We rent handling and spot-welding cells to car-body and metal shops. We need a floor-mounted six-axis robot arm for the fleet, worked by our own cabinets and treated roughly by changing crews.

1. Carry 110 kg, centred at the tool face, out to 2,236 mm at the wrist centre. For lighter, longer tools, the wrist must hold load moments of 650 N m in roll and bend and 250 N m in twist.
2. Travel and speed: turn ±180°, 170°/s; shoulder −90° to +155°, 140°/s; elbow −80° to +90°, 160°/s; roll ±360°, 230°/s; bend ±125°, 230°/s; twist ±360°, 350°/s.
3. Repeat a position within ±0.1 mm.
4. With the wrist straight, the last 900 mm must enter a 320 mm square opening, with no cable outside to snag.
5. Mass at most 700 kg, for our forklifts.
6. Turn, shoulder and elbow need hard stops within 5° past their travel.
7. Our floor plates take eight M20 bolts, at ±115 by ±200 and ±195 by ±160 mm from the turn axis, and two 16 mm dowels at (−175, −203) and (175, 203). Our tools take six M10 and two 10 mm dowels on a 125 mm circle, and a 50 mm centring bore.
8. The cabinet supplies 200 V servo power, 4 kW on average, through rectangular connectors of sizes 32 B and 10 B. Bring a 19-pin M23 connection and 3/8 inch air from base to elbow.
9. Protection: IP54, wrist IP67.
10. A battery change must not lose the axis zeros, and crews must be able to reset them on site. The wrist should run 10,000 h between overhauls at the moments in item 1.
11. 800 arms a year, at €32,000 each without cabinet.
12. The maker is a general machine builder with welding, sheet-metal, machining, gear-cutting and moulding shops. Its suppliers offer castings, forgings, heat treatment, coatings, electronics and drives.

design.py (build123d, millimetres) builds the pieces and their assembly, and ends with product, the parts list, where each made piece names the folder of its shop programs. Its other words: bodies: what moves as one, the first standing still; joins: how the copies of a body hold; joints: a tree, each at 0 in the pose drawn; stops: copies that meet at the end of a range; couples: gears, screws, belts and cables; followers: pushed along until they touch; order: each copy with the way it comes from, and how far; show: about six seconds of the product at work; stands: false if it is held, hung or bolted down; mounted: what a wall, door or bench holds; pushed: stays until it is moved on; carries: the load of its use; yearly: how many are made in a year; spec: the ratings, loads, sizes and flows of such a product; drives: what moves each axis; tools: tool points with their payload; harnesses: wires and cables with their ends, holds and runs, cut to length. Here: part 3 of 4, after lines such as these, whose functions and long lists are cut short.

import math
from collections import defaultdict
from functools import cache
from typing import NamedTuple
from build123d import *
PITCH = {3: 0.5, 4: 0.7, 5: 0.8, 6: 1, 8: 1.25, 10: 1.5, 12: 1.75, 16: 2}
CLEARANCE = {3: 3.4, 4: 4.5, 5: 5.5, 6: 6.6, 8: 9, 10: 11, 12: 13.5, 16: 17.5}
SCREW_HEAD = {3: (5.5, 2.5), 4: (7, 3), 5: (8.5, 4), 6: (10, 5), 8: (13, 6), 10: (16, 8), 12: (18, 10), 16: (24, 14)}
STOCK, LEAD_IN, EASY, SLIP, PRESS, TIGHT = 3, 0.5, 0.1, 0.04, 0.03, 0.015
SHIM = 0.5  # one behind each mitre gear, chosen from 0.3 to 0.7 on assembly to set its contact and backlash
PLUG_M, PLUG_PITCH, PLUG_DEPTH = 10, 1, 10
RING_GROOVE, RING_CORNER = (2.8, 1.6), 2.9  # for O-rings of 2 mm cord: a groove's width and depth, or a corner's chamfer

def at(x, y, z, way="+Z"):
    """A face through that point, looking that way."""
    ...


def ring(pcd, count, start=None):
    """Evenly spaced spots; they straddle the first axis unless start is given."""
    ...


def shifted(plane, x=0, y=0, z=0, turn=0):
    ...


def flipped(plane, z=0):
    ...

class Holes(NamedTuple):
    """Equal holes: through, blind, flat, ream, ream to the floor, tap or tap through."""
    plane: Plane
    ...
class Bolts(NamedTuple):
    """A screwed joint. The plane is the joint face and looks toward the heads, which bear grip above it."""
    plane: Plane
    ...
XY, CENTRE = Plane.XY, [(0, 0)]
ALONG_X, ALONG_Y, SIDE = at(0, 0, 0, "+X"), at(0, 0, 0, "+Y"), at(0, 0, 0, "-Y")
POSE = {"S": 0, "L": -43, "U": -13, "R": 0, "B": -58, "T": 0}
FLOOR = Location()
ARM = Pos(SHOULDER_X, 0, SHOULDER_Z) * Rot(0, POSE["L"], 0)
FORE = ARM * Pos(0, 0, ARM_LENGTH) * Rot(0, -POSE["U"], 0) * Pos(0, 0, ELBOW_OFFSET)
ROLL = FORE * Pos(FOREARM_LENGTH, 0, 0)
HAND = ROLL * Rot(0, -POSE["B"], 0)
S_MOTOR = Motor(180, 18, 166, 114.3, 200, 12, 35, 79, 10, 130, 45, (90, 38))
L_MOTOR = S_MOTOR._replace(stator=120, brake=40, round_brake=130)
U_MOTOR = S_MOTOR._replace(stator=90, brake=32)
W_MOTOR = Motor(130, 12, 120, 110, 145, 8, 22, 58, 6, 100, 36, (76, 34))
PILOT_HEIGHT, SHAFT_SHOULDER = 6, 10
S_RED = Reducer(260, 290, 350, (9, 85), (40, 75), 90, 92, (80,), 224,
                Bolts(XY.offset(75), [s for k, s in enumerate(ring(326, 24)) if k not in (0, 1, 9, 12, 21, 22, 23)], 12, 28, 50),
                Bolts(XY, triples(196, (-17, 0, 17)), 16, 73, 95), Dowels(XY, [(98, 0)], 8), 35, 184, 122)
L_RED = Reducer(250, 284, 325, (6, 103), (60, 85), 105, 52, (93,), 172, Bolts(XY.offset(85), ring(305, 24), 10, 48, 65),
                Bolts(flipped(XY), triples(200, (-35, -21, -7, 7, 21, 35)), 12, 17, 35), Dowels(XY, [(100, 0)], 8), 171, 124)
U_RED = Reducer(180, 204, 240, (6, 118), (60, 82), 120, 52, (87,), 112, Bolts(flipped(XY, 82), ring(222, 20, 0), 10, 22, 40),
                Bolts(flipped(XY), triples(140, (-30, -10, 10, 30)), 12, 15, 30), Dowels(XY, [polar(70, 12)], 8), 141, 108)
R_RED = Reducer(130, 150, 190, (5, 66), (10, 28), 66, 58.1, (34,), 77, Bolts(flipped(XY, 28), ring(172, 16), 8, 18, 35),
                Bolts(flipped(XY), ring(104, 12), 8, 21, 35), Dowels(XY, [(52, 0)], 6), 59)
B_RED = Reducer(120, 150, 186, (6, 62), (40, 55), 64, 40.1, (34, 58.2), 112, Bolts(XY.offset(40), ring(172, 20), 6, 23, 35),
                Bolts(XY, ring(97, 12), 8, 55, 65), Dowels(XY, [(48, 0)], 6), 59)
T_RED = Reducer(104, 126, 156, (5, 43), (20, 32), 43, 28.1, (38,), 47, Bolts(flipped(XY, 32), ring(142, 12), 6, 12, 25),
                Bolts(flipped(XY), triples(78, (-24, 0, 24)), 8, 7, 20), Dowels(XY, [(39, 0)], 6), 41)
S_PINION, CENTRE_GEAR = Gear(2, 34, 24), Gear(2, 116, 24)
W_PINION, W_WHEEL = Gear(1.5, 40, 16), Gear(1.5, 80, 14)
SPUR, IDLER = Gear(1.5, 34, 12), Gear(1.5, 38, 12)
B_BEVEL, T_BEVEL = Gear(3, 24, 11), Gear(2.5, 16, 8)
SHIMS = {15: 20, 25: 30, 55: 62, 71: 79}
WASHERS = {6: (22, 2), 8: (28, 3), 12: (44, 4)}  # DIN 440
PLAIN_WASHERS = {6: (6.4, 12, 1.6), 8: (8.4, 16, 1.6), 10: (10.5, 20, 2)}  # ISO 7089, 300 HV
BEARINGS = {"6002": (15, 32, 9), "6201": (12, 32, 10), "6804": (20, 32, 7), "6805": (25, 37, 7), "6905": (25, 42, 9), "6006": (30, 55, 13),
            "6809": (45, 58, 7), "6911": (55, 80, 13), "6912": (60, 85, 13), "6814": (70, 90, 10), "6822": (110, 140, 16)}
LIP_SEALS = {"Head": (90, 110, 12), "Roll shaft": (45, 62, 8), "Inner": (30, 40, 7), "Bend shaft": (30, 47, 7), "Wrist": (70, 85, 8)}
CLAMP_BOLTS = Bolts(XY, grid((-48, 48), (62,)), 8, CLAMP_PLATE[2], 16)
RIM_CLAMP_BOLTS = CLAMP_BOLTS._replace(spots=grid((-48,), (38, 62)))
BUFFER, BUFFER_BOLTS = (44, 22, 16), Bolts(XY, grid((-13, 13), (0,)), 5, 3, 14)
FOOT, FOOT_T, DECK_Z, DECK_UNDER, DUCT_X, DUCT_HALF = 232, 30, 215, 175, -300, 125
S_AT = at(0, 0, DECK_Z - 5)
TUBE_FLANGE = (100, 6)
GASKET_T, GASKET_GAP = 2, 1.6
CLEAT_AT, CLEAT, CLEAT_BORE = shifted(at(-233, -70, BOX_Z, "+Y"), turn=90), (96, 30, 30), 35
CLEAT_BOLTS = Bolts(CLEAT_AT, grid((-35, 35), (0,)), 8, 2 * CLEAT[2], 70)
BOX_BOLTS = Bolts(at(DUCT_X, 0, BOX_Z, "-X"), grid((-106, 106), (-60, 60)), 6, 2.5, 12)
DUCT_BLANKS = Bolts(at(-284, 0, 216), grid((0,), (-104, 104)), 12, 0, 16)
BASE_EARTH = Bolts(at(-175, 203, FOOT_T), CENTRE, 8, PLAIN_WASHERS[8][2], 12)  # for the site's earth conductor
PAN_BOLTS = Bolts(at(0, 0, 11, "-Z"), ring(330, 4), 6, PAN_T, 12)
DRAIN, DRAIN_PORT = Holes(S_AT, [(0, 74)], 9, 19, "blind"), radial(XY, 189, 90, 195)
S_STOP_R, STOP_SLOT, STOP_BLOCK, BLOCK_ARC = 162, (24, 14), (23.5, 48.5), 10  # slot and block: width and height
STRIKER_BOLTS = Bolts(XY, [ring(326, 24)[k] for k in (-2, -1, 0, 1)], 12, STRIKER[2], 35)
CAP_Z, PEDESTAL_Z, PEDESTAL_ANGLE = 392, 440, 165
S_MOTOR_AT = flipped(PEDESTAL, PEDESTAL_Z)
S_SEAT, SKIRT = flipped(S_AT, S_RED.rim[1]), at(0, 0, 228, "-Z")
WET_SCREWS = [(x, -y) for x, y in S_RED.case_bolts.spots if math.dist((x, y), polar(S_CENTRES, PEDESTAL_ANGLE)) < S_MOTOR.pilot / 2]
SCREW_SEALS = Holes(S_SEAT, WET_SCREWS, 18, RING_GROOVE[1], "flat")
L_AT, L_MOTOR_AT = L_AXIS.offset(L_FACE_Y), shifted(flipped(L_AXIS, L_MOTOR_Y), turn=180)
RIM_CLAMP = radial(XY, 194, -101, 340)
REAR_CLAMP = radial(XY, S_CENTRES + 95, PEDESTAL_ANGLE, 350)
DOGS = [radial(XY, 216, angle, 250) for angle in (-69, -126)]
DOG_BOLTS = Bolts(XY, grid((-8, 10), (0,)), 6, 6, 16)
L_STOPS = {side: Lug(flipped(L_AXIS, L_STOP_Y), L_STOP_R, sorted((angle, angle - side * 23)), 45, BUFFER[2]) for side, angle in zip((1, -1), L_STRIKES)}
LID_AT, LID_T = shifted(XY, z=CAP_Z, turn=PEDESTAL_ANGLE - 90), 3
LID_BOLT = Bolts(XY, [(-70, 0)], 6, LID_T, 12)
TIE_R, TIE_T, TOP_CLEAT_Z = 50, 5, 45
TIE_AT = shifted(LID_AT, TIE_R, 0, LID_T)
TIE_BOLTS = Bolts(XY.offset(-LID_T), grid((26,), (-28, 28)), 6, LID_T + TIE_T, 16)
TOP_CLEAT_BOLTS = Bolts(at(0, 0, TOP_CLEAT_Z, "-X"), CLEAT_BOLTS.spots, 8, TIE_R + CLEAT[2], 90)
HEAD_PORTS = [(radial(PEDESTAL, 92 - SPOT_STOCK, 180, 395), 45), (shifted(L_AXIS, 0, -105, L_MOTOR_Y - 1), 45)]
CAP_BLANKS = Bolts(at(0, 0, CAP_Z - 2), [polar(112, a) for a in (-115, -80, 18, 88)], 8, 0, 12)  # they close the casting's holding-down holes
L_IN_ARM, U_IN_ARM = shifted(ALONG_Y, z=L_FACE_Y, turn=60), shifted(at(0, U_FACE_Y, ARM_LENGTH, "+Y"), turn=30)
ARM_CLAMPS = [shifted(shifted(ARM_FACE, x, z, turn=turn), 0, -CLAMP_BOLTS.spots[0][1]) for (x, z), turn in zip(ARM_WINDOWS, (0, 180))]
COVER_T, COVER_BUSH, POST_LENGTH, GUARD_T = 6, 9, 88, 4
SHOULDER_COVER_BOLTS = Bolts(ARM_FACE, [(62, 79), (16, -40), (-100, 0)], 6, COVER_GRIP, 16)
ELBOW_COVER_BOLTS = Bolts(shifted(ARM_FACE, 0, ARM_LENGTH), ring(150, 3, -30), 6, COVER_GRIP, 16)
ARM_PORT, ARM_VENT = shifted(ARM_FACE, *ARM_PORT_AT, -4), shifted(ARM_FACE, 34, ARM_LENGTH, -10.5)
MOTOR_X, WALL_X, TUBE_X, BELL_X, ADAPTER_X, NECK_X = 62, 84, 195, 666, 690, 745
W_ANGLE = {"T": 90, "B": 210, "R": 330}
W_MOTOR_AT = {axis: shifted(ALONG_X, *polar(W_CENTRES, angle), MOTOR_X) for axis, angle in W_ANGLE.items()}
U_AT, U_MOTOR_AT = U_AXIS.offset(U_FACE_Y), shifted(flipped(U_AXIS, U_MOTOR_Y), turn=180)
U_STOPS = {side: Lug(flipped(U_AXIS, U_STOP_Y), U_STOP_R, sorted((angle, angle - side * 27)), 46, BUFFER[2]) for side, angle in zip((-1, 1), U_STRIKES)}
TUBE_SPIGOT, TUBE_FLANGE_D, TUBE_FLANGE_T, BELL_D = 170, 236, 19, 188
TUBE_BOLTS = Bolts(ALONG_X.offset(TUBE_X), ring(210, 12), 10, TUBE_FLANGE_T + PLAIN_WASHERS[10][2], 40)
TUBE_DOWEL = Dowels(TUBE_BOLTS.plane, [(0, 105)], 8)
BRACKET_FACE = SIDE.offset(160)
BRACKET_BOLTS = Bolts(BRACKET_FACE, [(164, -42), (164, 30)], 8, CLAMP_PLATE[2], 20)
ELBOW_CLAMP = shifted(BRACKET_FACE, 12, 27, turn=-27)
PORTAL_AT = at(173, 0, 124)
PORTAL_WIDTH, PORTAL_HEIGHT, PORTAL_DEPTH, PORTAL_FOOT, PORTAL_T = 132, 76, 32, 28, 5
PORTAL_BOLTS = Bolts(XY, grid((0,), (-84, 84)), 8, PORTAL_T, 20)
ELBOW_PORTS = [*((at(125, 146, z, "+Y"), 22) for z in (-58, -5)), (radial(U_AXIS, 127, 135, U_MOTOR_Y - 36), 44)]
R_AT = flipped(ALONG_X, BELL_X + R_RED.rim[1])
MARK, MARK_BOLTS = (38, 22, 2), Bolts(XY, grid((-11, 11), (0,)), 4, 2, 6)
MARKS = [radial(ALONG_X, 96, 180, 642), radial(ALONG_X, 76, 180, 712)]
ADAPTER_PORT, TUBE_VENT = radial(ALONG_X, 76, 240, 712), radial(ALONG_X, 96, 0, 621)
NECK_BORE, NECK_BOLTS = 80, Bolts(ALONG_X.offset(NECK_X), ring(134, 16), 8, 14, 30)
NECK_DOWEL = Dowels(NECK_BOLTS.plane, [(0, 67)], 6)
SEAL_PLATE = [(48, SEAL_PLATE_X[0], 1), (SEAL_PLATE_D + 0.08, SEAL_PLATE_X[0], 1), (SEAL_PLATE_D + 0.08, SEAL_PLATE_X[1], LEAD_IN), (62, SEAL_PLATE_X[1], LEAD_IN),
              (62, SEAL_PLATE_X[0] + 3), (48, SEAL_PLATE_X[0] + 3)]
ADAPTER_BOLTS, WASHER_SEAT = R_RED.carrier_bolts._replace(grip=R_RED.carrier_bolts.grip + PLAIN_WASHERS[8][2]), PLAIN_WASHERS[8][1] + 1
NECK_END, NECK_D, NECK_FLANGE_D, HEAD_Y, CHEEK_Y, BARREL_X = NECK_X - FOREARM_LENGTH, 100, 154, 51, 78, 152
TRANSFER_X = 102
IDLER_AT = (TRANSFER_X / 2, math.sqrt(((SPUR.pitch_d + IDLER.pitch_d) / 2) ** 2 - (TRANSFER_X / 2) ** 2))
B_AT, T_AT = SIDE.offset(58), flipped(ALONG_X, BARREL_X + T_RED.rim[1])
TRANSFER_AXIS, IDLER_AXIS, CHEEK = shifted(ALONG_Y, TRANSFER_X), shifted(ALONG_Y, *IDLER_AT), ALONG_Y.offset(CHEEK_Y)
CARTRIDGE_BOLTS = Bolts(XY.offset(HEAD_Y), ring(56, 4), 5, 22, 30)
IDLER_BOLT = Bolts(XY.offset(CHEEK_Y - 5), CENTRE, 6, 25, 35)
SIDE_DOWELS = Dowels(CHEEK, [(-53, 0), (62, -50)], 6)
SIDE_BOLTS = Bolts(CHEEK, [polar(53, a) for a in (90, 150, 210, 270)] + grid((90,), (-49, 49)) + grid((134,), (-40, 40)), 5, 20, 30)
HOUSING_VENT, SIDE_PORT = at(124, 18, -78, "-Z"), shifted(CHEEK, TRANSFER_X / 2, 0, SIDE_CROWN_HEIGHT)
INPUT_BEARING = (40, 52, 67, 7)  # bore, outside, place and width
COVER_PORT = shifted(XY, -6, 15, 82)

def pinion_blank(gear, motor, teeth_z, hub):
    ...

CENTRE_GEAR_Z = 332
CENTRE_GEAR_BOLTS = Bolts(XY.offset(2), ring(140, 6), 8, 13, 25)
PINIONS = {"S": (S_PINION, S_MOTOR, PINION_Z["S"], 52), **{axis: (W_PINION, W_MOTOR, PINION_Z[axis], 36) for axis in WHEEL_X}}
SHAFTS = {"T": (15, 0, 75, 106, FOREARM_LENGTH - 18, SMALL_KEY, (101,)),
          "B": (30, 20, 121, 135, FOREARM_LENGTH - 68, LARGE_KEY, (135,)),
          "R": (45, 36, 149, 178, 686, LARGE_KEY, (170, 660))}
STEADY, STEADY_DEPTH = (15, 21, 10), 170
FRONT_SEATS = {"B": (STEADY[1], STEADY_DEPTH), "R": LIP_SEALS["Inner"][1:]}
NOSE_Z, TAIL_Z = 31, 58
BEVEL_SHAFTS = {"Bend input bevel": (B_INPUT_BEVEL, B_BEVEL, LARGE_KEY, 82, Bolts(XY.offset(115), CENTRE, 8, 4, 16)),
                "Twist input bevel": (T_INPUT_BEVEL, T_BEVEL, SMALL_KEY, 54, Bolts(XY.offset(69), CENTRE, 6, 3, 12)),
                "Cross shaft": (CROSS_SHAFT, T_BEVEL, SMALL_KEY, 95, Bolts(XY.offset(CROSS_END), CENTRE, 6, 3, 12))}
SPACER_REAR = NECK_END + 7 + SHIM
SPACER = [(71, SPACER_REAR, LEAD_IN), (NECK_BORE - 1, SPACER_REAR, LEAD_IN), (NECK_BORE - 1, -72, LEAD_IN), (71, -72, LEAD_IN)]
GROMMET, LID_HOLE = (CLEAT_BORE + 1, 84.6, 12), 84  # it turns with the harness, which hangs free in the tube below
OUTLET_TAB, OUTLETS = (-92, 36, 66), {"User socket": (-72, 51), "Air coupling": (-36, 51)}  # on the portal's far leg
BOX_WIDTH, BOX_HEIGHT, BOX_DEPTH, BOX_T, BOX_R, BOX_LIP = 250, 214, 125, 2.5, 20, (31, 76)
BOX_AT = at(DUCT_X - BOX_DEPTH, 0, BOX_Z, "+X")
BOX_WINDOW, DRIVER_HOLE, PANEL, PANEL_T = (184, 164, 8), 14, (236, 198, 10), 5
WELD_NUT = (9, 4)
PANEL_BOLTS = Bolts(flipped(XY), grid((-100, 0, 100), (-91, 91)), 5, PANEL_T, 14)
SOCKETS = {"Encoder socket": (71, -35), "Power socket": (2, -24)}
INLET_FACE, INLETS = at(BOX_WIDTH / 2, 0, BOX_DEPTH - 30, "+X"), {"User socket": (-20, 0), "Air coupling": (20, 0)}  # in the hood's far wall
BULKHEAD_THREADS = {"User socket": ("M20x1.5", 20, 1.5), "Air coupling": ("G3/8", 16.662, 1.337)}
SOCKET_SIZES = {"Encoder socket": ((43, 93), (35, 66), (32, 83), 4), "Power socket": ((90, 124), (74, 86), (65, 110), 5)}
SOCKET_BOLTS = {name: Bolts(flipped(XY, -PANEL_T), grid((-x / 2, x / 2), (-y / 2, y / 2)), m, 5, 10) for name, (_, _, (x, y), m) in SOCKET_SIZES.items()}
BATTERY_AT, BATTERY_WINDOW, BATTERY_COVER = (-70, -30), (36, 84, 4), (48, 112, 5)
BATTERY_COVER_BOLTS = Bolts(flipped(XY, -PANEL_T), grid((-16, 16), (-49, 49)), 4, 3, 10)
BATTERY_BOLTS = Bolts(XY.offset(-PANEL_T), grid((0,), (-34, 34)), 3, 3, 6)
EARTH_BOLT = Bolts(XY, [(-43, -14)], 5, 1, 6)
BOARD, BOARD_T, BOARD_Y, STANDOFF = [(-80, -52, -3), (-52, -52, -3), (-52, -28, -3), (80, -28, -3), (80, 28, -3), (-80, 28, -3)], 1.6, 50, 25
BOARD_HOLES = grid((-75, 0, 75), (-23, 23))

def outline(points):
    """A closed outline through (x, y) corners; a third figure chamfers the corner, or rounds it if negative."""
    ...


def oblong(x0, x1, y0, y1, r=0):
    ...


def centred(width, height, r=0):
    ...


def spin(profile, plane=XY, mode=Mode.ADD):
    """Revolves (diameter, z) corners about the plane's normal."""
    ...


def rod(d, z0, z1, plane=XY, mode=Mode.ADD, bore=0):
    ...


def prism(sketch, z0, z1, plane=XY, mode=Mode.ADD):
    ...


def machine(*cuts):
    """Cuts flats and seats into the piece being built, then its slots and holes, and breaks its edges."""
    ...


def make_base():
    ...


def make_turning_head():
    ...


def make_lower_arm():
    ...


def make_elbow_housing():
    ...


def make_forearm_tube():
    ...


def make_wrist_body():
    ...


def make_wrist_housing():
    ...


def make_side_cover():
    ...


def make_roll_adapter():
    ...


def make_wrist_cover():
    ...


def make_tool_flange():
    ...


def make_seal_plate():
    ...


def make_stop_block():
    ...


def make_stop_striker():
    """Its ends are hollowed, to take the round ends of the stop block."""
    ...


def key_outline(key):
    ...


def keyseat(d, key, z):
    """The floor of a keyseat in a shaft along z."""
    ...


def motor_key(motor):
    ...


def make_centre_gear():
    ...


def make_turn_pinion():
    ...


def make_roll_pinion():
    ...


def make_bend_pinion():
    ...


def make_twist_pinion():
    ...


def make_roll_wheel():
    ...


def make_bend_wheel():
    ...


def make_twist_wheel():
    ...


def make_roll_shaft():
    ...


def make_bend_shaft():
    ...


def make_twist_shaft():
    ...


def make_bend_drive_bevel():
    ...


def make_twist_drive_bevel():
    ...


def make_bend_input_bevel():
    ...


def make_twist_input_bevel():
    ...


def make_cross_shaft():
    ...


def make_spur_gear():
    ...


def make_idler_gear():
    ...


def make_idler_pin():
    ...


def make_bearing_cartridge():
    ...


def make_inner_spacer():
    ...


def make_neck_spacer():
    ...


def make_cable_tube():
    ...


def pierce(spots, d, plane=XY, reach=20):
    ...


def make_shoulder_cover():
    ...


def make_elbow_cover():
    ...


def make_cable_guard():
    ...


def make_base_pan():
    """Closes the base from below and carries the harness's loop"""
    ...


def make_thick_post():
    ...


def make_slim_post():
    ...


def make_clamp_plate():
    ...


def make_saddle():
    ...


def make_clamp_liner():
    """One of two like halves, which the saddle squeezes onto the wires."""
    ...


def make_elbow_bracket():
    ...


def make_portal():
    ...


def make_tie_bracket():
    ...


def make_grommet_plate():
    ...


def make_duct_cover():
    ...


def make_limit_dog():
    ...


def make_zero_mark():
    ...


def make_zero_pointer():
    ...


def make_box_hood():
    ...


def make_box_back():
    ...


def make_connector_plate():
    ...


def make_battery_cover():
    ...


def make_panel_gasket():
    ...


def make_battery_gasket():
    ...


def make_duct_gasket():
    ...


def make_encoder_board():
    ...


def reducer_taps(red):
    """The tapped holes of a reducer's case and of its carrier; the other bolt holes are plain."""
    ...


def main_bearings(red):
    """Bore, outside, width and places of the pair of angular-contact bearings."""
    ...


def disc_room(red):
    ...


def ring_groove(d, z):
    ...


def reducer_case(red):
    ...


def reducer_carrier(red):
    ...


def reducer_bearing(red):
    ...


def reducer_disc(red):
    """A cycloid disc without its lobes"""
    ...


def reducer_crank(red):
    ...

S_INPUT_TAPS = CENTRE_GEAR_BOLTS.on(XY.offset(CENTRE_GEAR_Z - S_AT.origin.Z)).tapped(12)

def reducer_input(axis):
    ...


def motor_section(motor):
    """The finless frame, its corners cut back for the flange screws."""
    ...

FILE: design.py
def motor_sockets(motor):
    """The mouths of the power and brake socket and of the encoder socket."""
    rear = -motor.plate - motor.stator - motor.brake
    if motor == W_MOTOR:
        return at(54, 0, rear - 14, "-Z"), at(0, 0, rear - motor.encoder[1] - 12, "-Z")
    return at(motor.body / 2 + 24, 0, rear + motor.brake + 32, "+X"), at(motor.encoder[0] / 2 + 14, 0, rear - motor.encoder[1] / 2, "+X")


def socket(mouth, d, depth):
    rod(d, -depth - 8, 0, mouth)
    rod(d - 4, -depth, 0, mouth, Mode.SUBTRACT, d - 9)


def motor_stator(motor):
    rear = -motor.plate - motor.stator
    with BuildPart() as stator:
        prism(centred(motor.frame, motor.frame, motor.frame / 9), -motor.plate, 0)
        prism(motor_section(motor), rear, -motor.plate)
        spin([(0, 0), (motor.pilot - SLIP, 0), (motor.pilot - SLIP, PILOT_HEIGHT, 0.5), (0, PILOT_HEIGHT)])
        ring_groove(motor.pilot, PILOT_HEIGHT / 2)
        if motor != W_MOTOR:
            prism(oblong(-34, 34, 70, motor.body / 2 + 12, 5), rear + 35, -motor.plate)
            socket(motor_sockets(motor)[0], 44, 16)
        spin([(0, rear), (motor.body * 0.55, rear), (motor.body * 0.55, -motor.plate), (motor.shaft + 8.1, -motor.plate), (motor.shaft + 8.1, 10), (0, 10)], mode=Mode.SUBTRACT)
        machine(motor.bolts.cleared())
    return stator.part


def shaft_screw(motor, reach):
    """The screw that draws a gear, which ends at reach, onto a motor's shaft."""
    grip = reach - motor.reach + WASHERS[motor.m][1]
    return Bolts(XY.offset(motor.reach), CENTRE, motor.m, grip, 5 * math.ceil((grip + 1.4 * motor.m) / 5))


def rotor_tap(motor):
    return Holes(XY.offset(motor.reach), CENTRE, motor.m, 2.5 * motor.m, "tap", PITCH[motor.m])


def motor_rotor(motor):
    rear, core, journal = -motor.plate - motor.stator, motor.body * 0.55 - 2, motor.shaft + 8
    with BuildPart() as rotor:
        spin([(0, rear - motor.brake - 14), (40, rear - motor.brake - 14), (40, rear - motor.brake - 12), (20, rear - motor.brake - 12), (20, rear - 14), (core, rear - 14),
              (core, rear - 8), (20, rear - 8), (20, rear + 4), (core, rear + 4), (core, -motor.plate - 0.1), (journal, -motor.plate - 0.1), (journal, SHAFT_SHOULDER),
              (motor.shaft, SHAFT_SHOULDER), (motor.shaft, motor.reach, 1), (0, motor.reach)])
        key = motor_key(motor)
        prism(key_outline(key), 0, key[1], keyseat(motor.shaft, key, (motor.reach + SHAFT_SHOULDER) / 2))
        machine(rotor_tap(motor))
    return rotor.part


def motor_brake(motor):
    front = -motor.plate - motor.stator
    with BuildPart() as brake:
        if motor.round_brake:
            rod(motor.round_brake, front - motor.brake, front)
        else:
            prism(motor_section(motor), front - motor.brake, front)
        chamfer(brake.edges().group_by(Axis.Z)[0] + brake.edges().group_by(Axis.Z)[-1], 1.5)
        if motor == W_MOTOR:
            socket(motor_sockets(motor)[0], 26, 12)
        rod(20.1, front - motor.brake, front, mode=Mode.SUBTRACT)
        rod(motor.body * 0.55, front - 14.1, front - 7.8, mode=Mode.SUBTRACT)
    return brake.part


def motor_encoder(motor):
    front, (d, height) = -motor.plate - motor.stator - motor.brake, motor.encoder
    with BuildPart() as encoder:
        spin([(0, front - height), (d - 4, front - height, -8), (d, front), (48, front), (48, front - 18), (0, front - 18)])
        socket(motor_sockets(motor)[1], 20, 10)
    return encoder.part


# ---------------------------------------------------------------- standard parts
def hexagon(flats):
    return outline(ring(flats / math.cos(math.pi / 6), 6))


def cap_screw(m, length):
    head, key = SCREW_HEAD[m]
    with BuildPart() as screw:
        spin([(0, -length), (m, -length, min(0.6, 0.12 * m)), (m, 0), (head, 0), (head, m, m / 10), (0, m)])
        prism(hexagon(key), 0.45 * m, m, mode=Mode.SUBTRACT)
    return screw.part


def plain_ring(bore, d, height):
    with BuildPart() as part:
        rod(d, 0, height, bore=bore)
    return part.part


def dowel_pin(d):
    with BuildPart() as pin:
        spin([(0, 0), (d, 0, LEAD_IN), (d, 2 * d, LEAD_IN), (0, 2 * d)])
    return pin.part


def ball_track(code, play=0):
    """The inner ring's outside, with the groove in which the balls run."""
    bore, d, width = BEARINGS[code]
    land, groove = bore + 0.32 * (d - bore) + play, bore + 0.2 * (d - bore) + play
    return [(land, 0.3), (land, 0.3 * width), (groove, 0.35 * width), (groove, 0.65 * width), (land, 0.7 * width), (land, width - 0.3)]


def inner_ring(code):
    (bore, _, width), track = BEARINGS[code], ball_track(code)
    with BuildPart() as part:
        spin([(bore, 0), (track[0][0], 0), *track[1:-1], (track[0][0], width), (bore, width)])
    return part.part


def outer_ring(code):
    """Drawn in one with its balls and cage"""
    bore, d, width = BEARINGS[code]
    rim = d - 0.32 * (d - bore)
    with BuildPart() as part:
        spin([(rim, 0.3), (rim, 0), (d, 0), (d, width), (rim, width), (rim, width - 0.3), *ball_track(code, 0.06)[::-1]])
    return part.part


def lip_seal(bore, d, width):
    with BuildPart() as seal:
        spin([(bore + 2, 0), (d, 0), (d, width), (d - 4, width), (d - 4, 2), (bore + 5, 2), (bore + 4, width - 1), (bore, width - 1), (bore, width - 2.5)])
    return seal.part


def o_ring(bore):
    with BuildPart() as part:
        Torus(bore / 2 + 1, 1)
    return part.part


def parallel_key(key):
    with BuildPart() as part:
        prism(key_outline(key), 0, key[1])
    return part.part


def make_grease_plug():
    """Drawn in one with its 1 mm copper ring"""
    with BuildPart() as plug:
        spin([(0, -7), (PLUG_M, -7, 0.5), (PLUG_M, 0), (14, 0), (14, 4), (0, 4)])
        prism(hexagon(10), 4, 10)
    return plug.part


def make_stop_buffer():
    """Its steel back, which the screws clamp, is drawn in one with the pad"""
    with BuildPart() as buffer:
        prism(centred(*BUFFER[:2], 3), 0, BUFFER[2])
        machine(BUFFER_BOLTS.sunk(BUFFER[2] - BUFFER_BOLTS.grip), BUFFER_BOLTS.cleared())
    return buffer.part


def make_cleat_half():
    with BuildPart() as half:
        prism(centred(*CLEAT[:2], 4), 0, CLEAT[2])
        rod(CLEAT_BORE, -CLEAT[1], CLEAT[1], ALONG_Y, Mode.SUBTRACT)
        pierce(CLEAT_BOLTS.spots, CLEARANCE[8], reach=2 * CLEAT[2])
    return half.part


def panel_socket(name):
    (flange, (width, length), *_), bolts = SOCKET_SIZES[name], SOCKET_BOLTS[name]
    with BuildPart() as part:
        prism(centred(*flange, 4), -PANEL_T - bolts.grip, -PANEL_T)
        prism(centred(width + 8, length + 7, 6), -PANEL_T - 29, -PANEL_T)
        prism(centred(width, length - 1, 3), -PANEL_T - 29, -PANEL_T - 13, mode=Mode.SUBTRACT)
        prism(centred(width - 1, length - 2, 3), -PANEL_T, 14)
        machine(bolts.cleared())
    return part.part


def make_user_socket():
    with BuildPart() as part:
        spin([(0, -14), (20, -14), (20, 0), (28, 0), (28, 4), (23, 4), (23, 8), (27, 8), (27, 22, 1), (0, 22)])
    return part.part


def make_air_coupling():
    with BuildPart() as part:
        prism(hexagon(22), 0, 16)
        rod(BULKHEAD_THREADS["Air coupling"][1], -14, 0)
        rod(14, -18, 0)
        rod(8, -18, 16, mode=Mode.SUBTRACT)
        rod(15, 5, 16, mode=Mode.SUBTRACT)  # Rc 3/8 port
    return part.part


def panel_nut(m):
    with BuildPart() as nut:
        prism(hexagon(round(m + 4)), 0, 4)
        rod(m, 0, 4, mode=Mode.SUBTRACT)
    return nut.part


def make_weld_nut():
    with BuildPart() as nut:
        prism(hexagon(WELD_NUT[0]), 0, WELD_NUT[1])
        rod(PANEL_BOLTS.m, 0, WELD_NUT[1], mode=Mode.SUBTRACT)
    return nut.part


def make_standoff():
    with BuildPart() as standoff:
        prism(hexagon(5.5), 0, STANDOFF)
        rod(3, -PANEL_T, 0)
        rod(3, STANDOFF - 7, STANDOFF, mode=Mode.SUBTRACT)
    return standoff.part


def make_battery_pack():
    with BuildPart() as pack:
        prism(centred(12, 76, 4), -PANEL_T, BATTERY_BOLTS.grip - PANEL_T)
        prism(oblong(-16, 16, -PANEL_T, 14, 6), -27, 27, SIDE)
        pierce(BATTERY_BOLTS.spots, CLEARANCE[3])
    return pack.part


# ---------------------------------------------------------------- list of pieces
BLUE, BLACK, WHITE = "#1c52b8 paint", "#17181a paint", "#eeeeee plastic"
IRON, A356, ALUMINIUM, GEAR_STEEL, SHEET, PLATE = ("ductile iron", "aluminium A356", "aluminium 6061-T6", "case-hardening steel 16MnCr5", "steel DC01",
                                                   "mild steel S235")
AXIS_NAMES = {"S": "Turn", "L": "Shoulder", "U": "Elbow", "R": "Roll", "B": "Bend", "T": "Twist"}
# Reducers: sizes, name, kilograms. Each comes with its output seal; its discs and cranks are drawn fast to the carrier
REDUCERS = {"S": (S_RED, "hollow cycloidal reducer, RV-200C class, 1960 N m, ratio 35", 42), "L": (L_RED, "cycloidal reducer, RV-500N class, 4900 N m, ratio 171", 52),
            "U": (U_RED, "cycloidal reducer built to order, RV-160N diameter with wider discs, 2200 N m, ratio 141", 30),
            "R": (R_RED, "hollow cycloidal reducer, 750 N m, ratio 59", 9),
            "B": (B_RED, "flat cycloidal reducer, 750 N m, ratio 59", 8), "T": (T_RED, "flat cycloidal reducer, 400 N m, ratio 41", 4)}
# Motors: sizes, name, kilograms
MOTORS = {"Turn": (S_MOTOR, "AC servo motor 200 V 3.7 kW 23.5 N m at 27 A, 4000 rpm at most, with shaft seal, 24 V brake and absolute encoder", 24),
          "Shoulder": (L_MOTOR, "AC servo motor 200 V 5.5 kW 35 N m at 46 A, 4000 rpm at most, with shaft seal, 24 V brake and absolute encoder", 26),
          "Elbow": (U_MOTOR, "AC servo motor 200 V 2.9 kW 18.6 N m at 24 A, 4000 rpm at most, with shaft seal, 24 V brake and absolute encoder", 19),
          "Wrist": (W_MOTOR, "AC servo motor 200 V 1.3 kW 8.3 N m at 13 A, 5000 rpm at most, with shaft seal, 24 V brake and absolute encoder", 9)}


def threads(cuts):
    return [{"male": False, "d": cut.d, "pitch": cut.pitch, "from": cut.plane.from_local_coords((x, y, 0)), "to": cut.plane.from_local_coords((x, y, -cut.depth))}
            for cut in cuts if isinstance(cut, Holes) and cut.pitch for x, y in cut.spots]


def thread(male, d, pitch, z0, z1):
    return {"male": male, "d": d, "pitch": pitch, "from": [0, 0, z0], "to": [0, 0, z1]}


PIECES, MAKERS = {}, {}


def made(material, finish, **makers):
    for folder, maker in makers.items():
        name = folder.replace("_", " ").capitalize()
        PIECES[name], MAKERS[name] = {"folder": folder, "material": material, "finish": finish}, (maker,)


def bought(name, sold_as, *maker, **words):
    PIECES[name], MAKERS[name] = {"bought": sold_as, **words}, maker
    return name


made(IRON, BLUE, base=make_base, turning_head=make_turning_head, lower_arm=make_lower_arm, wrist_body=make_wrist_body)
made(A356, BLUE, elbow_housing=make_elbow_housing, forearm_tube=make_forearm_tube, wrist_housing=make_wrist_housing, side_cover=make_side_cover)
made(ALUMINIUM, BLUE, roll_adapter=make_roll_adapter, wrist_cover=make_wrist_cover)
made(ALUMINIUM, "aluminium", neck_spacer=make_neck_spacer, seal_plate=make_seal_plate)
YELLOW_ZINC = "brass"
made("steel C45", YELLOW_ZINC, tool_flange=make_tool_flange)
made("steel C45", "steel", bearing_cartridge=make_bearing_cartridge, idler_pin=make_idler_pin, cable_tube=make_cable_tube, inner_spacer=make_inner_spacer,
     stop_block=make_stop_block)
made("structural steel S355", "zinc steel", stop_striker=make_stop_striker)
made("alloy steel 42CrMo4", "steel", roll_shaft=make_roll_shaft, bend_shaft=make_bend_shaft, twist_shaft=make_twist_shaft)
made(GEAR_STEEL, "steel", centre_gear=make_centre_gear, turn_pinion=make_turn_pinion, roll_pinion=make_roll_pinion, bend_pinion=make_bend_pinion,
     twist_pinion=make_twist_pinion, roll_wheel=make_roll_wheel, bend_wheel=make_bend_wheel, twist_wheel=make_twist_wheel,
     bend_drive_bevel=make_bend_drive_bevel, twist_drive_bevel=make_twist_drive_bevel, bend_input_bevel=make_bend_input_bevel,
     twist_input_bevel=make_twist_input_bevel, cross_shaft=make_cross_shaft, spur_gear=make_spur_gear, idler_gear=make_idler_gear)
made("acetal (POM)", WHITE, shoulder_cover=make_shoulder_cover, elbow_cover=make_elbow_cover, thick_post=make_thick_post, slim_post=make_slim_post)
made("structural steel S355", BLACK, cable_guard=make_cable_guard, clamp_plate=make_clamp_plate, elbow_bracket=make_elbow_bracket)
made(PLATE, BLACK, tie_bracket=make_tie_bracket, grommet_plate=make_grommet_plate)
made(PLATE, BLUE, portal=make_portal)
made(PLATE, YELLOW_ZINC, limit_dog=make_limit_dog)
made(SHEET, "zinc steel", saddle=make_saddle, zero_mark=make_zero_mark, zero_pointer=make_zero_pointer, base_pan=make_base_pan)
made(SHEET, BLUE, box_hood=make_box_hood, box_back=make_box_back, connector_plate=make_connector_plate, battery_cover=make_battery_cover, duct_cover=make_duct_cover)
made("rubber CR", "black rubber", clamp_liner=make_clamp_liner)
made("rubber EPDM", "black rubber", panel_gasket=make_panel_gasket, battery_gasket=make_battery_gasket, duct_gasket=make_duct_gasket)
made("FR4", "green plastic", encoder_board=make_encoder_board)

for axis, (red, sold_as, kilograms) in REDUCERS.items():
    name, (case_taps, carrier_taps) = f"{AXIS_NAMES[axis]} reducer", reducer_taps(red)
    bought(f"{name} case", sold_as, reducer_case, red, finish=BLUE, material="steel", grams=300 * kilograms, threads=threads(case_taps))
    bought(f"{name} carrier", sold_as, reducer_carrier, red, finish="steel", grams=(370 if red.crank_pcd else 610) * kilograms, threads=threads(carrier_taps))
    bought(f"{name} input", sold_as, reducer_input, axis, finish="steel", threads=threads([S_INPUT_TAPS] * (axis == "S")))
    bought(f"{name} main bearing", sold_as, reducer_bearing, red, finish="steel", grams=30 * kilograms)
    if red.crank_pcd:
        bought(f"{name} disc", sold_as, reducer_disc, red, finish="blackened steel", grams=90 * kilograms)
        bought(f"{name} crank", sold_as, reducer_crank, red, finish="steel", grams=20 * kilograms)
bought("Bend reducer input bearing", REDUCERS["B"][1], plain_ring, INPUT_BEARING[0] + SLIP, INPUT_BEARING[1], INPUT_BEARING[3], finish="steel")
for name, (motor, sold_as, kilograms) in MOTORS.items():
    bought(f"{name} motor stator", sold_as, motor_stator, motor, finish=BLACK, material="steel", grams=560 * kilograms)
    bought(f"{name} motor rotor", sold_as, motor_rotor, motor, finish="steel", grams=260 * kilograms, threads=threads([rotor_tap(motor)]))
    bought(f"{name} motor brake", sold_as, motor_brake, motor, finish=BLACK, material="steel", grams=160 * kilograms)
    bought(f"{name} motor encoder", sold_as, motor_encoder, motor, finish="black plastic", grams=20 * kilograms)
for code in BEARINGS:
    bought(f"Bearing {code} inner ring", f"BEARING {code}", inner_ring, code, finish="steel")
    bought(f"Bearing {code} outer ring", f"BEARING {code}", outer_ring, code, finish="steel")
RUBBER = {"finish": "black rubber", "material": "rubber NBR"}
for name, sizes in LIP_SEALS.items():
    bought(f"{name} lip seal", "rotary shaft seal DIN 3760 {}x{}x{} NBR".format(*sizes), lip_seal, *sizes, **RUBBER)
PIECES["Wrist lip seal"]["bought"] += ", form AS"  # its dust lip is not drawn
bought("Grease plug", "screw plug DIN 910 M10x1 with copper ring", make_grease_plug, finish="zinc steel", threads=[thread(True, PLUG_M, PLUG_PITCH, 0, -7)])
bought("Painted stop buffer", "polyurethane buffer pad {} x {} x {}, 95 Shore A, on a steel back".format(*BUFFER), make_stop_buffer, finish=BLUE, material="TPU")
bought("Steady bush", "sintered bronze bush ISO 2795 15x21x10", plain_ring, STEADY[0] + SLIP, STEADY[1] + PRESS, STEADY[2], finish="bronze", material="sintered bronze")
bought("Cleat spacer", f"steel spacer for M8, 18 x {TIE_R - CLEAT[2]}", plain_ring, CLEARANCE[8], 18, TIE_R - CLEAT[2], finish="zinc steel")
bought("Cleat half", f"half of a two-bolt cable cleat, {CLEAT_BORE} mm", make_cleat_half, finish="black plastic", material="PA6")
bought("Tube grommet", f"split cable grommet {LID_HOLE} x {GROMMET[0]} NBR", plain_ring, *GROMMET, **RUBBER)
bought("Weld nut", "hexagon weld nut DIN 929 M5", make_weld_nut, finish=BLUE, material=PLATE, threads=[thread(False, 5, PITCH[5], 0, WELD_NUT[1])])
for m, sizes in PLAIN_WASHERS.items():
    bought(f"Washer M{m}", f"ISO7089 M{m}", plain_ring, *sizes)
bought("Power socket", "modular heavy-duty panel connector size 32 B with flange gasket, 250 V, 70 A, 40 A and 16 A crimp contacts and earth", panel_socket, "Power socket",
       finish="aluminium", grams=640)
bought("Encoder socket", "heavy-duty panel connector size 10 B with flange gasket, 24 crimp contacts, 250 V 10 A", panel_socket, "Encoder socket", finish="aluminium", grams=220)
bought("User socket", "round panel connector M23, 19 pins, with cap", make_user_socket, finish="nickel", grams=70)
bought("Air coupling", "bulkhead coupling Rc 3/8 to 10 mm hose", make_air_coupling, finish="nickel", grams=60)
for name, (size, d, pitch) in BULKHEAD_THREADS.items():
    PIECES[name]["threads"] = [thread(True, d, pitch, 0, -14)]
    bought(f"{name} nut", f"panel nut {size}", panel_nut, d, finish="nickel", threads=[thread(False, d, pitch, 0, 4)])
bought("Cover bush", f"steel compression limiter for M6, {COVER_BUSH} x {COVER_T}", plain_ring, CLEARANCE[6], COVER_BUSH, COVER_T, finish="zinc steel")
bought("Standoff", f"hexagon standoff M3 x {STANDOFF}, male and female", make_standoff, finish="brass",
       threads=[thread(True, 3, 0.5, 0, -PANEL_T), thread(False, 3, 0.5, STANDOFF, STANDOFF - 7)])
bought("Battery pack", "lithium thionyl chloride battery pack 3.6 V, two AA primary cells with lugs and lead", make_battery_pack, finish="black plastic", grams=50)

# ---------------------------------------------------------------- places and order of assembly
PLACES, BODIES, JOINS = defaultdict(list), defaultdict(list), []


def up(place, side=1):
    """The way a place's z axis points."""
    return Plane(place).z_dir * side


def spot(place, x=0, y=0, z=0):
    return (place * Pos(x, y, z)).position


def copy(piece, place, body):
    PLACES[piece].append(place)
    BODIES[body].append(last(piece))
    return last(piece)


def last(piece):
    return f"{piece}-{len(PLACES[piece])}"


def put(names, way, travel):
    return {"put": names, "from": way, "travel": travel}


def fit(piece, place, body, travel, side=1):
    """One piece, which comes along its own z axis."""
    return put([copy(piece, place, body)], up(place, side), travel)


def unit(name, steps, way, travel):
    """A group that is built on the bench and then fitted."""
    return [{"group": name, "steps": steps}, put([f"@{name}"], way, travel)]


def screws(bolts, frame, body, finish="blackened steel", sunk=140):
    """All screws go in with thread locker, which also seals them; those of joints, gears and stops are class 12.9, and in aluminium threads are tightened as 8.8."""
    size = f"M{bolts.m}x{bolts.length}"
    kind = {BLUE: "Painted", "zinc steel": "Plated"}.get(finish, "Cap")
    piece = bought(f"{kind} screw {size}", f"ISO4762 {size}", cap_screw, bolts.m, bolts.length, finish=finish)
    face = frame * bolts.plane.location
    return put([copy(piece, face * Pos(x, y, bolts.grip), body) for x, y in bolts.spots], up(face), bolts.length + sunk)


def washers(bolts, frame, body, travel=20):
    face = frame * bolts.plane.offset(bolts.grip - PLAIN_WASHERS[bolts.m][2]).location
    return put([copy(f"Washer M{bolts.m}", face * Pos(x, y), body) for x, y in bolts.spots], up(face), travel)


def dowels(pins, frame, body, into, side=1):
    """Pins, pressed into the copy behind the joint face, or with side -1 into the one before it."""
    size = f"{pins.d}x{2 * pins.d}"
    piece, face = bought(f"Dowel pin {size}", f"ISO2338 {size}", dowel_pin, pins.d, finish="steel"), frame * pins.plane.location
    names = [copy(piece, face * Pos(x, y, -pins.d), body) for x, y in pins.spots]
    JOINS.extend([name, into, "press"] for name in names)
    return put(names, up(face, side), 30)


def shim(bore, place, body, travel):
    """The shim under a bearing or sleeve that begins at this place."""
    size = f"{bore}x{SHIMS[bore]}"
    return fit(bought(f"Shim {size}", f"precision shim ring {size}x{SHIM}", plain_ring, bore + EASY, SHIMS[bore], SHIM, finish="steel"), place * Pos(0, 0, -SHIM), body, travel)


def end_screw(bolt, frame, body):
    """The large washer and the screw that hold a gear on a shaft's end."""
    d, t = WASHERS[bolt.m]
    washer = bought(f"End washer M{bolt.m}", f"washer DIN 440 M{bolt.m}", plain_ring, CLEARANCE[bolt.m], d, t, finish="zinc steel")
    return [fit(washer, frame * bolt.plane.offset(bolt.grip - t).location, body, 120), screws(bolt, frame, body)]


def bearing(code, place, shaft, housing, travel, side=1):
    """Both rings of a ball bearing; shaft and housing are each a body and the copy, if any, that the ring is pressed to."""
    rings = [copy(f"Bearing {code} {which} ring", place, body) for which, (body, _) in (("inner", shaft), ("outer", housing))]
    JOINS.extend([name, seat, "press"] for name, (_, seat) in zip(rings, (shaft, housing)) if seat)
    return put(rings, up(place, side), travel)


def seal(name, place, body, housing, travel, side=1):
    step = fit(f"{name} lip seal", place, body, travel, side)
    JOINS.append([step["put"][0], housing, "press"])  # sold 0.3 oversize, drawn as fitted
    return step


def laid_ring(bore, place, body):
    size = f"{round(bore, 1):g}x2"
    return {"put": [copy(bought(f"O-ring {size}", f"ORING {size}", o_ring, bore, **RUBBER), place, body)], "in_place": "opened"}


def spigot_ring(seat, place, body):
    return laid_ring(seat - 2 - RING_GROOVE[1], place, body)


def corner_ring(d, place, body, side=1):
    """An O-ring that a chamfer presses into the corner outside a spigot, or inside a bore."""
    off = RING_CORNER * (1 - math.sqrt(0.5))
    return laid_ring(round(d + 2 * side * off - 2, 1), place * Pos(0, 0, off), body)


def key_in(d, key, z, frame, body, shaft):
    size = "{}x{}x{}".format(*key)
    step = fit(bought(f"Key {size}", f"parallel key DIN 6885 {size}, tempered 42CrMo4", parallel_key, key, finish="steel"), frame * keyseat(d, key, z).location, body, 30)
    JOINS.append([step["put"][0], shaft, "press"])  # tight in a P9 seat, which is drawn and cut at its nominal width
    return step


def plugs(ports, frame, body):
    return [fit("Grease plug", frame * port.location, body, 40) for port in ports]


def reducer(axis, case, case_body, carrier, carrier_body, sleeve, sleeve_body):
    """A reducer with the O-rings on its spigots and on its output face. Case, carrier and input each have their place and their body.

    Its dowel is pressed in on the bench, with the carrier's back on a ring anvil, so that no force passes the main bearings.
    """
    red, name = REDUCERS[axis][0], f"{AXIS_NAMES[axis]} reducer"
    parts = [copy(f"{name} carrier", carrier, carrier_body), copy(f"{name} case", case, case_body), copy(f"{name} input", sleeve, sleeve_body),
             *(copy(f"{name} main bearing", case * Pos(0, 0, z), case_body) for z in main_bearings(red)[3])]
    if red.crank_pcd:
        parts += [copy(f"{name} disc", carrier * Pos(0, 0, z), carrier_body) for z in (disc_room(red)[0], sum(disc_room(red)) / 2)]
        parts += [copy(f"{name} crank", carrier * Pos(x, y), carrier_body) for x, y in ring(red.crank_pcd, 3, 0)]
    if axis == "B":
        parts.append(copy(f"{name} input bearing", case * Pos(0, 0, INPUT_BEARING[2]), case_body))
        JOINS.append([parts[-1], "Wrist cover-1", "press"])
    return [{"put": parts}, dowels(red.dowel, carrier, carrier_body, parts[0], -1), *(spigot_ring(red.body, case * Pos(0, 0, z), case_body) for z in red.seal_z),
            laid_ring(red.face_seal - 2, carrier * Pos(0, 0, RING_GROOVE[1] / 2), carrier_body)]


MOTOR_PLACES = {}


def servo(axis, kind, place, body, turn=0):
    """A motor with its O-ring and, if it has one, its pinion, fitted and screwed down. The rotor stands at turn."""
    motor, rotor, shaft = MOTORS[kind][0], f"{axis} rotor", place * Rot(0, 0, turn)
    parts = [copy(f"{kind} motor {part}", place, body) for part in ("stator", "brake", "encoder")] + [copy(f"{kind} motor rotor", shaft, rotor)]
    MOTOR_PLACES[axis] = (motor, place, parts)
    steps = [{"put": parts}, spigot_ring(motor.pilot, place * Pos(0, 0, PILOT_HEIGHT / 2), body)]
    if axis in PINIONS:
        steps += [fit(f"{AXIS_NAMES[axis]} pinion", shaft, rotor, 100), *end_screw(shaft_screw(motor, pinion_blank(*PINIONS[axis])[-1][1]), shaft, rotor)]
    steps = [*unit(f"{axis} motor", steps, up(place, -1), 200), screws(motor.bolts, place, body, "zinc steel")]
    return steps if axis in PINIONS else steps + end_screw(shaft_screw(motor, motor.reach + 1), shaft, rotor)


def meshed(gear, turn, other, direction):
    """The turn at which other, lying in that direction from gear, meshes with it."""
    pitch = 360 / other.teeth
    return (direction + 180 + pitch / 2 + (direction - turn) * gear.teeth / other.teeth) % pitch


def turn_axis():
    seat, recess, gear = S_AT.location, S_AT.offset(-TUBE_FLANGE[1]).location, Pos(0, 0, CENTRE_GEAR_Z)
    rim = flipped(S_AT, S_RED.rim[0]).location
    JOINS.append(["Cable tube-1", "Base-1", "press"])
    return [
        # The pan goes on before the base is stood on its fixture, and stays on for life
        {"put": [copy("Base", FLOOR, "base")]}, *plate("Base pan", PAN_BOLTS.plane.location, PAN_BOLTS, FLOOR, "base", "zinc steel"),
        washers(BASE_EARTH, FLOOR, "base"), screws(BASE_EARTH, FLOOR, "base", "zinc steel"),
        corner_ring(TUBE_FLANGE[0], recess, "base", -1), fit("Cable tube", recess, "base", 40),
        *plugs([DRAIN_PORT], FLOOR, "base"), fit("Stop block", Pos(0, 0, DECK_Z - STOP_SLOT[1]), "stop block", 40),
        *unit("S reducer", [*reducer("S", seat, "head", seat, "base", seat, "centre gear"), *plate("Stop striker", rim, STRIKER_BOLTS, rim, "head")], up(seat), 220),
        screws(S_RED.carrier_bolts, seat, "base"),
        fit("Centre gear", gear, "centre gear", 100), screws(CENTRE_GEAR_BOLTS, gear, "centre gear"),
        bearing("6822", gear * Pos(0, 0, 28), ("centre gear", "Centre gear-1"), ("head", None), 60),
        *(laid_ring(SCREW_SEALS.d - 4, S_SEAT.location * Pos(x, y, -SCREW_SEALS.depth / 2), "head") for x, y in WET_SCREWS),
        fit("Turning head", FLOOR, "head", 200), screws(S_RED.case_bolts, seat, "head", BLUE),
        seal("Head", flipped(XY, CAP_Z).location, "head", "Turning head-1", 40, -1),
        *servo("S", "Turn", S_MOTOR_AT.location, "head", PEDESTAL_ANGLE - 90 - meshed(CENTRE_GEAR, 0, S_PINION, PEDESTAL_ANGLE)),
        *plugs([port for port, _ in HEAD_PORTS], FLOOR, "head"), screws(CAP_BLANKS, FLOOR, "head", BLUE), screws(DUCT_BLANKS, FLOOR, "base", BLUE)]


def buffers(lugs, frame, body):
    faces = [frame * lug.face(side).location for side, lug in lugs.items()]
    return [step for face in faces for step in (fit("Painted stop buffer", face, body, 20), screws(BUFFER_BOLTS, face, body, BLUE, 30))]


def shoulder_axis():
    case, carrier = L_AT.location, ARM * L_IN_ARM.location
    return [
        *buffers(L_STOPS, FLOOR, "head"),
        *unit("L reducer", reducer("L", case, "head", carrier, "arm", case, "L rotor"), up(case, -1), 200), screws(L_RED.case_bolts, case, "head"),
        *servo("L", "Shoulder", L_MOTOR_AT.location, "head", 180),
        put([copy("Lower arm", ARM, "arm")], up(case, -1), 200), screws(L_RED.carrier_bolts, carrier, "arm"), *plugs([ARM_PORT, ARM_VENT], ARM, "arm")]


def elbow_axis():
    case, carrier = FORE * U_AT.location, ARM * U_IN_ARM.location
    steps = [
        {"put": [copy("Elbow housing", FORE, "forearm")]}, *buffers(U_STOPS, FORE, "forearm"),
        *unit("U reducer", reducer("U", case, "forearm", carrier, "arm", case, "U rotor"), up(case, -1), 150), screws(U_RED.case_bolts, case, "forearm"),
        *servo("U", "Elbow", FORE * U_MOTOR_AT.location, "forearm", 180), *plugs([port for port, _ in ELBOW_PORTS], FORE, "forearm"),
        dowels(TUBE_DOWEL, FORE, "forearm", "Elbow housing-1")]
    return [*unit("elbow", steps, up(case), 200), screws(U_RED.carrier_bolts, carrier, "arm")]


FOREARM_AXIS = FORE * ALONG_X.location


def shaft_key(axis, end):
    d, *_, key, places = SHAFTS[axis]
    return key_in(d, key, places[end], FOREARM_AXIS, f"{axis} shaft", f"{AXIS_NAMES[axis]} shaft-1")

def nested_shaft(axis, *bearings):
    """A long shaft with its wheel and bearings; each bearing is a code, a place, the seat on the shaft, the body of its outer ring and the side it comes from."""
    name, body = AXIS_NAMES[axis], f"{axis} shaft"
    JOINS.append([f"{name} wheel-1", f"{name} shaft-1", "press"])
    steps = [{"put": [copy(f"{name} shaft", FOREARM_AXIS, body)]}, shaft_key(axis, 0), fit(f"{name} wheel", FOREARM_AXIS, body, 100, -1),
             *(bearing(code, FOREARM_AXIS * Pos(0, 0, x), (body, f"{name} {seat}-1"), (housing, None), 1000 if side > 0 else 40, side)
               for code, x, seat, housing, side in bearings)]
    if axis in FRONT_SEATS:
        floor = FOREARM_AXIS * Pos(0, 0, SHAFTS[axis][4] - FRONT_SEATS[axis][1])
        steps.append(fit({"B": "Steady bush", "R": "Inner lip seal"}[axis], floor, body, 30))
        JOINS.append([steps[-1]["put"][0], f"{name} shaft-1", "press"])
    return unit(body, steps, up(FOREARM_AXIS), 1000)


def forearm():
    ahead, seat, along = up(FOREARM_AXIS), FORE * R_AT.location, lambda x: FOREARM_AXIS * Pos(0, 0, x)
    JOINS.append(["Seal plate-1", "Forearm tube-1", "press"])
    return [
        *nested_shaft("T", ("6002", WALL_X - 9, "shaft", "forearm", -1), ("6805", 112, "wheel", "B shaft", 1)),
        *nested_shaft("B", ("6809", 140, "wheel", "R shaft", 1)),
        *nested_shaft("R", ("6912", 185, "wheel", "forearm", 1)),
        *unit("tube", [{"put": [copy("Forearm tube", FORE, "forearm")]}, corner_ring(TUBE_SPIGOT, along(TUBE_X) * Rot(180, 0, 0), "forearm"),
                       *plugs([TUBE_VENT], FORE, "forearm"), seal("Roll shaft", along(210) * Rot(180, 0, 0), "forearm", "Forearm tube-1", 60),
                       fit("Seal plate", FOREARM_AXIS, "forearm", 80), seal("Roll shaft", along(SEAL_PLATE[-1][1]), "forearm", "Seal plate-1", 80)], ahead, 900),
        washers(TUBE_BOLTS, FORE, "forearm"), screws(TUBE_BOLTS, FORE, "forearm", BLUE),
        *(step for axis in "RBT" for step in servo(axis, "Wrist", FORE * shifted(W_MOTOR_AT[axis], turn=-90 if axis == "T" else 90).location, "forearm",
                                                   meshed(W_WHEEL, 0, W_PINION, W_ANGLE[axis]) - 90)),
        {"put": shaft_key("R", 1)["put"], "path": [Vector(0, 20, 0), ahead * 400]},
        *unit("R reducer", reducer("R", seat, "forearm", seat, "wrist", seat, "R shaft"), ahead, 450), screws(R_RED.case_bolts, seat, "forearm", BLUE),
        *unit("adapter", [{"put": [copy("Roll adapter", FORE, "wrist")]}, seal("Bend shaft", along(729), "wrist", "Roll adapter-1", 50),
                          *plugs([ADAPTER_PORT], FORE, "wrist"), corner_ring(NECK_BORE, along(NECK_X), "wrist"), dowels(NECK_DOWEL, FORE, "wrist", "Roll adapter-1")], ahead, 400),
        washers(ADAPTER_BOLTS, seat, "wrist", 50), screws(ADAPTER_BOLTS, seat, "wrist"),
        bearing("6006", along(738), ("B shaft", "Bend shaft-1"), ("wrist", None), 300)]


def keyed_bevel(name, place, body):
    blank, _, key, key_z, _ = BEVEL_SHAFTS[name]
    return [{"put": [copy(name, place, body)]}, shim(round(blank[-3][0]), place * Pos(0, 0, blank[-3][1] + SHIM), body, 100),
            key_in(blank[-2][0], key, key_z, place, body, last(name))]


def wrist_reducer(axis, case, case_body, carrier, carrier_body, sleeve, bevel):
    """A wrist reducer with its input bevel."""
    name, body = f"{AXIS_NAMES[axis]} input bevel", f"{axis} input"
    return [*reducer(axis, case, case_body, carrier, carrier_body, sleeve, body), *unit(name, keyed_bevel(name, bevel, body), up(bevel, -1), 100),
            *end_screw(BEVEL_SHAFTS[name][4], bevel, body)]


def cartridge(place, body, shaft, shaft_body, support=False):
    """A cartridge with its bevel shaft, screwed in, and the spur gear on the shaft's outer end."""
    _, _, key, key_z, screw = BEVEL_SHAFTS["Cross shaft"]
    case, spindle = copy("Bearing cartridge", place, body), copy("Cross shaft", shaft, shaft_body)
    inner, outer = (bearing("6002", place * Pos(0, 0, y), (shaft_body, spindle), (body, None), 100) for y in (30, 72))
    steps = [{"put": [spindle]}, shim(15, shaft * Pos(0, 0, 30), shaft_body, 100), inner, fit("Inner spacer", shaft, shaft_body, 100), put([case], up(place), 100), outer,
             key_in(15, key, key_z, shaft, shaft_body, spindle)]
    if support:
        steps.append(bearing("6814", place * Pos(0, 0, CHEEK_Y - 10), (body, case), ("hand", None), 90, -1))
    return [*unit(f"{shaft_body} cartridge", steps, up(place), 120), screws(CARTRIDGE_BOLTS, place, body),
            fit("Spur gear", shaft, shaft_body, 40), *end_screw(screw, shaft, shaft_body)]


def wrist():
    drive = ROLL * flipped(ALONG_X).location
    half_b, half_t = 180 / B_BEVEL.teeth, 180 / T_BEVEL.teeth
    toward_idler = math.degrees(math.atan2(IDLER_AT[1], IDLER_AT[0]))
    idler_turn = meshed(SPUR, half_t + POSE["B"], IDLER, toward_idler)
    transfer_turn = meshed(IDLER, idler_turn, SPUR, -toward_idler)
    idler, transfer = HAND * IDLER_AXIS.location, HAND * TRANSFER_AXIS.location
    b_case, b_carrier, t_seat = HAND * B_AT.location, ROLL * B_AT.location, HAND * T_AT.location
    inner = [{"put": [copy("Twist drive bevel", drive, "T shaft")]}, shim(25, drive * Pos(0, 0, NOSE_Z), "T shaft", 40),
             *(bearing(code, drive * Pos(0, 0, z), ("T shaft", "Twist drive bevel-1"), ("B shaft", None), 40) for code, z in (("6905", NOSE_Z), ("6804", TAIL_Z)))]
    JOINS.append([last("Bearing 6905 outer ring"), "Bend drive bevel-1", "glue"])  # retaining compound keeps this outer ring from creeping out
    bevels = [{"put": [copy("Bend drive bevel", drive, "B shaft")]}, shim(55, drive * Pos(0, 0, 46), "B shaft", 60),
              *(bearing("6911", drive * Pos(0, 0, z), ("B shaft", "Bend drive bevel-1"), ("wrist", None), 60) for z in (46, 59)),
              *unit("inner bevel", inner, up(drive, -1), 50)]
    steps = [
        {"put": [copy("Wrist body", ROLL, "wrist")]}, *unit("drive bevels", bevels, up(drive), 300),
        fit("Neck spacer", ROLL * ALONG_X.location, "wrist", 250, -1), shim(SPACER[0][0], drive * Pos(0, 0, SHIM - SPACER_REAR), "wrist", 30),
        put([copy("Wrist housing", HAND, "hand")], up(t_seat, -1), 250),
        *unit("B reducer", wrist_reducer("B", b_case, "hand", b_carrier, "wrist", b_carrier * Rot(0, 0, half_b), ROLL * SIDE.location * Rot(0, 0, half_b)),
              up(b_case), 150),
        screws(B_RED.carrier_bolts, b_carrier, "wrist"),
        fit("Wrist cover", b_case, "hand", 50), screws(B_RED.case_bolts, b_case, "hand", BLUE), *plugs([COVER_PORT], b_case, "hand"),
        seal("Wrist", HAND * CHEEK.offset(-20).location, "hand", "Wrist housing-1", 50),
        *cartridge(ROLL * ALONG_Y.location, "wrist", ROLL * ALONG_Y.location * Rot(0, 0, half_t), "cross shaft", support=True),
        *cartridge(transfer, "hand", transfer * Rot(0, 0, transfer_turn), "transfer shaft"),
        fit("Idler pin", idler, "hand", 40),
        *unit("idler", [{"put": [copy("Idler gear", idler * Rot(0, 0, idler_turn), "idler")]},
                        bearing("6201", idler * Pos(0, 0, 86), ("hand", "Idler pin-1"), ("idler", "Idler gear-1"), 30)], up(idler), 40),
        *end_screw(IDLER_BOLT, idler, "hand"),
        # Liquid gasket seals the side cover's face and the first cartridge's flange; its film is not drawn
        dowels(SIDE_DOWELS, HAND, "hand", "Wrist housing-1"), put([copy("Side cover", HAND, "hand")], up(idler), 60),
        screws(SIDE_BOLTS, HAND, "hand"), *plugs([SIDE_PORT, HOUSING_VENT], HAND, "hand"),
        *unit("T reducer", wrist_reducer("T", t_seat, "hand", t_seat, "flange", t_seat * Rot(0, 0, transfer_turn - half_t),
                                         HAND * shifted(ALONG_X, z=TRANSFER_X, turn=half_t - transfer_turn).location), up(t_seat, -1), 80),
        screws(T_RED.case_bolts, t_seat, "hand", BLUE),
        fit("Tool flange", HAND * flipped(T_AT).location, "flange", 30), screws(T_RED.carrier_bolts, t_seat, "flange")]
    neck = zip(screws(NECK_BOLTS, FORE, "wrist", BLUE)["put"], NECK_BOLTS.spots)
    return [*unit("wrist", steps, up(FOREARM_AXIS), 320),
            *({"put": [name], "path": [up(FOREARM_AXIS, 35), spot(FOREARM_AXIS, 2 * x, 2 * y) - spot(FOREARM_AXIS)]} for name, (x, y) in neck)]


PANEL_AT, CLEAT_MIDDLE = BOX_AT.offset(-GASKET_GAP).location, CLEAT_AT.offset(CLEAT[2]).location
TOP_CLEAT = TOP_CLEAT_BOLTS.on(TIE_AT).plane.offset(TIE_R).location
HATCH_AT = PANEL_AT * Pos(*BATTERY_AT, -GASKET_GAP)
OUTLET_FACE = FORE * PORTAL_AT.location * SIDE.offset(-PORTAL_WIDTH / 2).location
CLAMPS = {"rear": (REAR_CLAMP.location, "head"), "rim": (RIM_CLAMP.location, "head"),
          "lower": (ARM * ARM_CLAMPS[0].location, "arm"), "upper": (ARM * ARM_CLAMPS[1].location, "arm"), "elbow": (FORE * ELBOW_CLAMP.location, "forearm")}


def plate(piece, place, bolts, frame, body, finish="blackened steel"):
    return [fit(piece, place, body, 30), screws(bolts, frame, body, finish)]


def cover(piece, bolts):
    """A plastic cover on the lower arm; steel bushes take the screws' preload."""
    face = ARM * bolts.plane.location
    return [fit(piece, face, "arm", 30), put([copy("Cover bush", face * Pos(x, y), "arm") for x, y in bolts.spots], up(face), 20),
            washers(bolts, ARM, "arm"), screws(bolts, ARM, "arm", "zinc steel")]


def bulkhead(name, place, wall, body, opening=None):
    """A fitting and its nut; in a box, the nut comes in through the opening."""
    fitting, nut = fit(name, place, body, 40), fit(f"{name} nut", place * Pos(0, 0, -wall - 4), body, 25, -1)
    return [fitting, nut if opening is None else {"put": nut["put"], "path": [up(place, -60), opening]}]


def fittings():
    portal = FORE * PORTAL_AT.location
    steps = [fit("Cleat half", CLEAT_MIDDLE * Rot(180, 0, 0), "base", 220, -1), *cover("Shoulder cover", SHOULDER_COVER_BOLTS), *cover("Elbow cover", ELBOW_COVER_BOLTS),
             *plate("Elbow bracket", FORE * BRACKET_FACE.location, BRACKET_BOLTS, FORE, "forearm"),
             *plate("Grommet plate", LID_AT.location, LID_BOLT, LID_AT.location, "head"),
             *plate("Tie bracket", TIE_AT.location, TIE_BOLTS, TIE_AT.location, "head"), *plate("Portal", portal, PORTAL_BOLTS, portal, "forearm")]
    for name, (x, z) in OUTLETS.items():
        steps += bulkhead(name, OUTLET_FACE * Pos(x, z) * Rot(180, 0, 0), PORTAL_T, "forearm")
    for name, (place, body) in list(CLAMPS.items())[:-1]:
        steps += plate("Clamp plate", place, RIM_CLAMP_BOLTS if name == "rim" else CLAMP_BOLTS, place, body)
    for plane in DOGS:
        steps += plate("Limit dog", plane.location, DOG_BOLTS, plane.location, "head", "zinc steel")
    for piece, plane, body in zip(("Zero pointer", "Zero mark"), MARKS, ("forearm", "wrist")):
        steps += plate(piece, FORE * plane.location, MARK_BOLTS, FORE * plane.location, body, "zinc steel")
    return steps


def connector_box():
    """Sealant closes the box's joint with the base and its bend reliefs; it is not drawn"""
    box, board, battery, squeezed = BOX_AT.location, PANEL_AT * Pos(0, BOARD_Y), HATCH_AT, Pos(0, 0, (GASKET_GAP - GASKET_T) / 2)
    nuts = [copy("Weld nut", box * Pos(x, y, BOX_T), "base") for x, y in PANEL_BOLTS.spots]
    JOINS.extend([name, "Box back-1", "weld"] for name in ("Box hood-1", *nuts))
    shell = [{"put": [copy("Box back", box, "base")]}, put(nuts, up(box), 20), fit("Box hood", box, "base", 150)]
    panel = [{"put": [copy("Connector plate", PANEL_AT, "base")]}, put([copy("Standoff", board * Pos(x, y), "base") for x, y in BOARD_HOLES], up(PANEL_AT), 20),
             *plate("Encoder board", board * Pos(0, 0, STANDOFF), Bolts(XY.offset(STANDOFF), BOARD_HOLES, 3, BOARD_T, 6), board, "base", "zinc steel"),
             screws(EARTH_BOLT, PANEL_AT, "base", "zinc steel")]
    for name, (x, y) in SOCKETS.items():
        panel += [fit(name, PANEL_AT * Pos(x, y), "base", 40, -1), screws(SOCKET_BOLTS[name], PANEL_AT * Pos(x, y), "base", "zinc steel")]
    inlets = [step for name, (x, y) in INLETS.items() for step in bulkhead(name, box * INLET_FACE.location * Pos(x, y), BOX_T, "base", up(box, 80))]
    hatch = [{"put": [copy("Battery cover", battery, "base")]}, *plate("Battery pack", battery, BATTERY_BOLTS, battery, "base", "zinc steel")]
    return [*unit("box", [*shell, *inlets], up(box, -1), 50), screws(BOX_BOLTS, FLOOR, "base"), fit("Panel gasket", PANEL_AT * squeezed, "base", 20, -1),
            *unit("panel", panel, up(PANEL_AT, -1), 60), screws(PANEL_BOLTS, PANEL_AT, "base", "zinc steel"),
            fit("Battery gasket", battery * Pos(0, 0, -PANEL_T) * squeezed, "base", 20, -1),
            *unit("battery", hatch, up(PANEL_AT, -1), 50), screws(BATTERY_COVER_BOLTS, battery, "base", "zinc steel")]
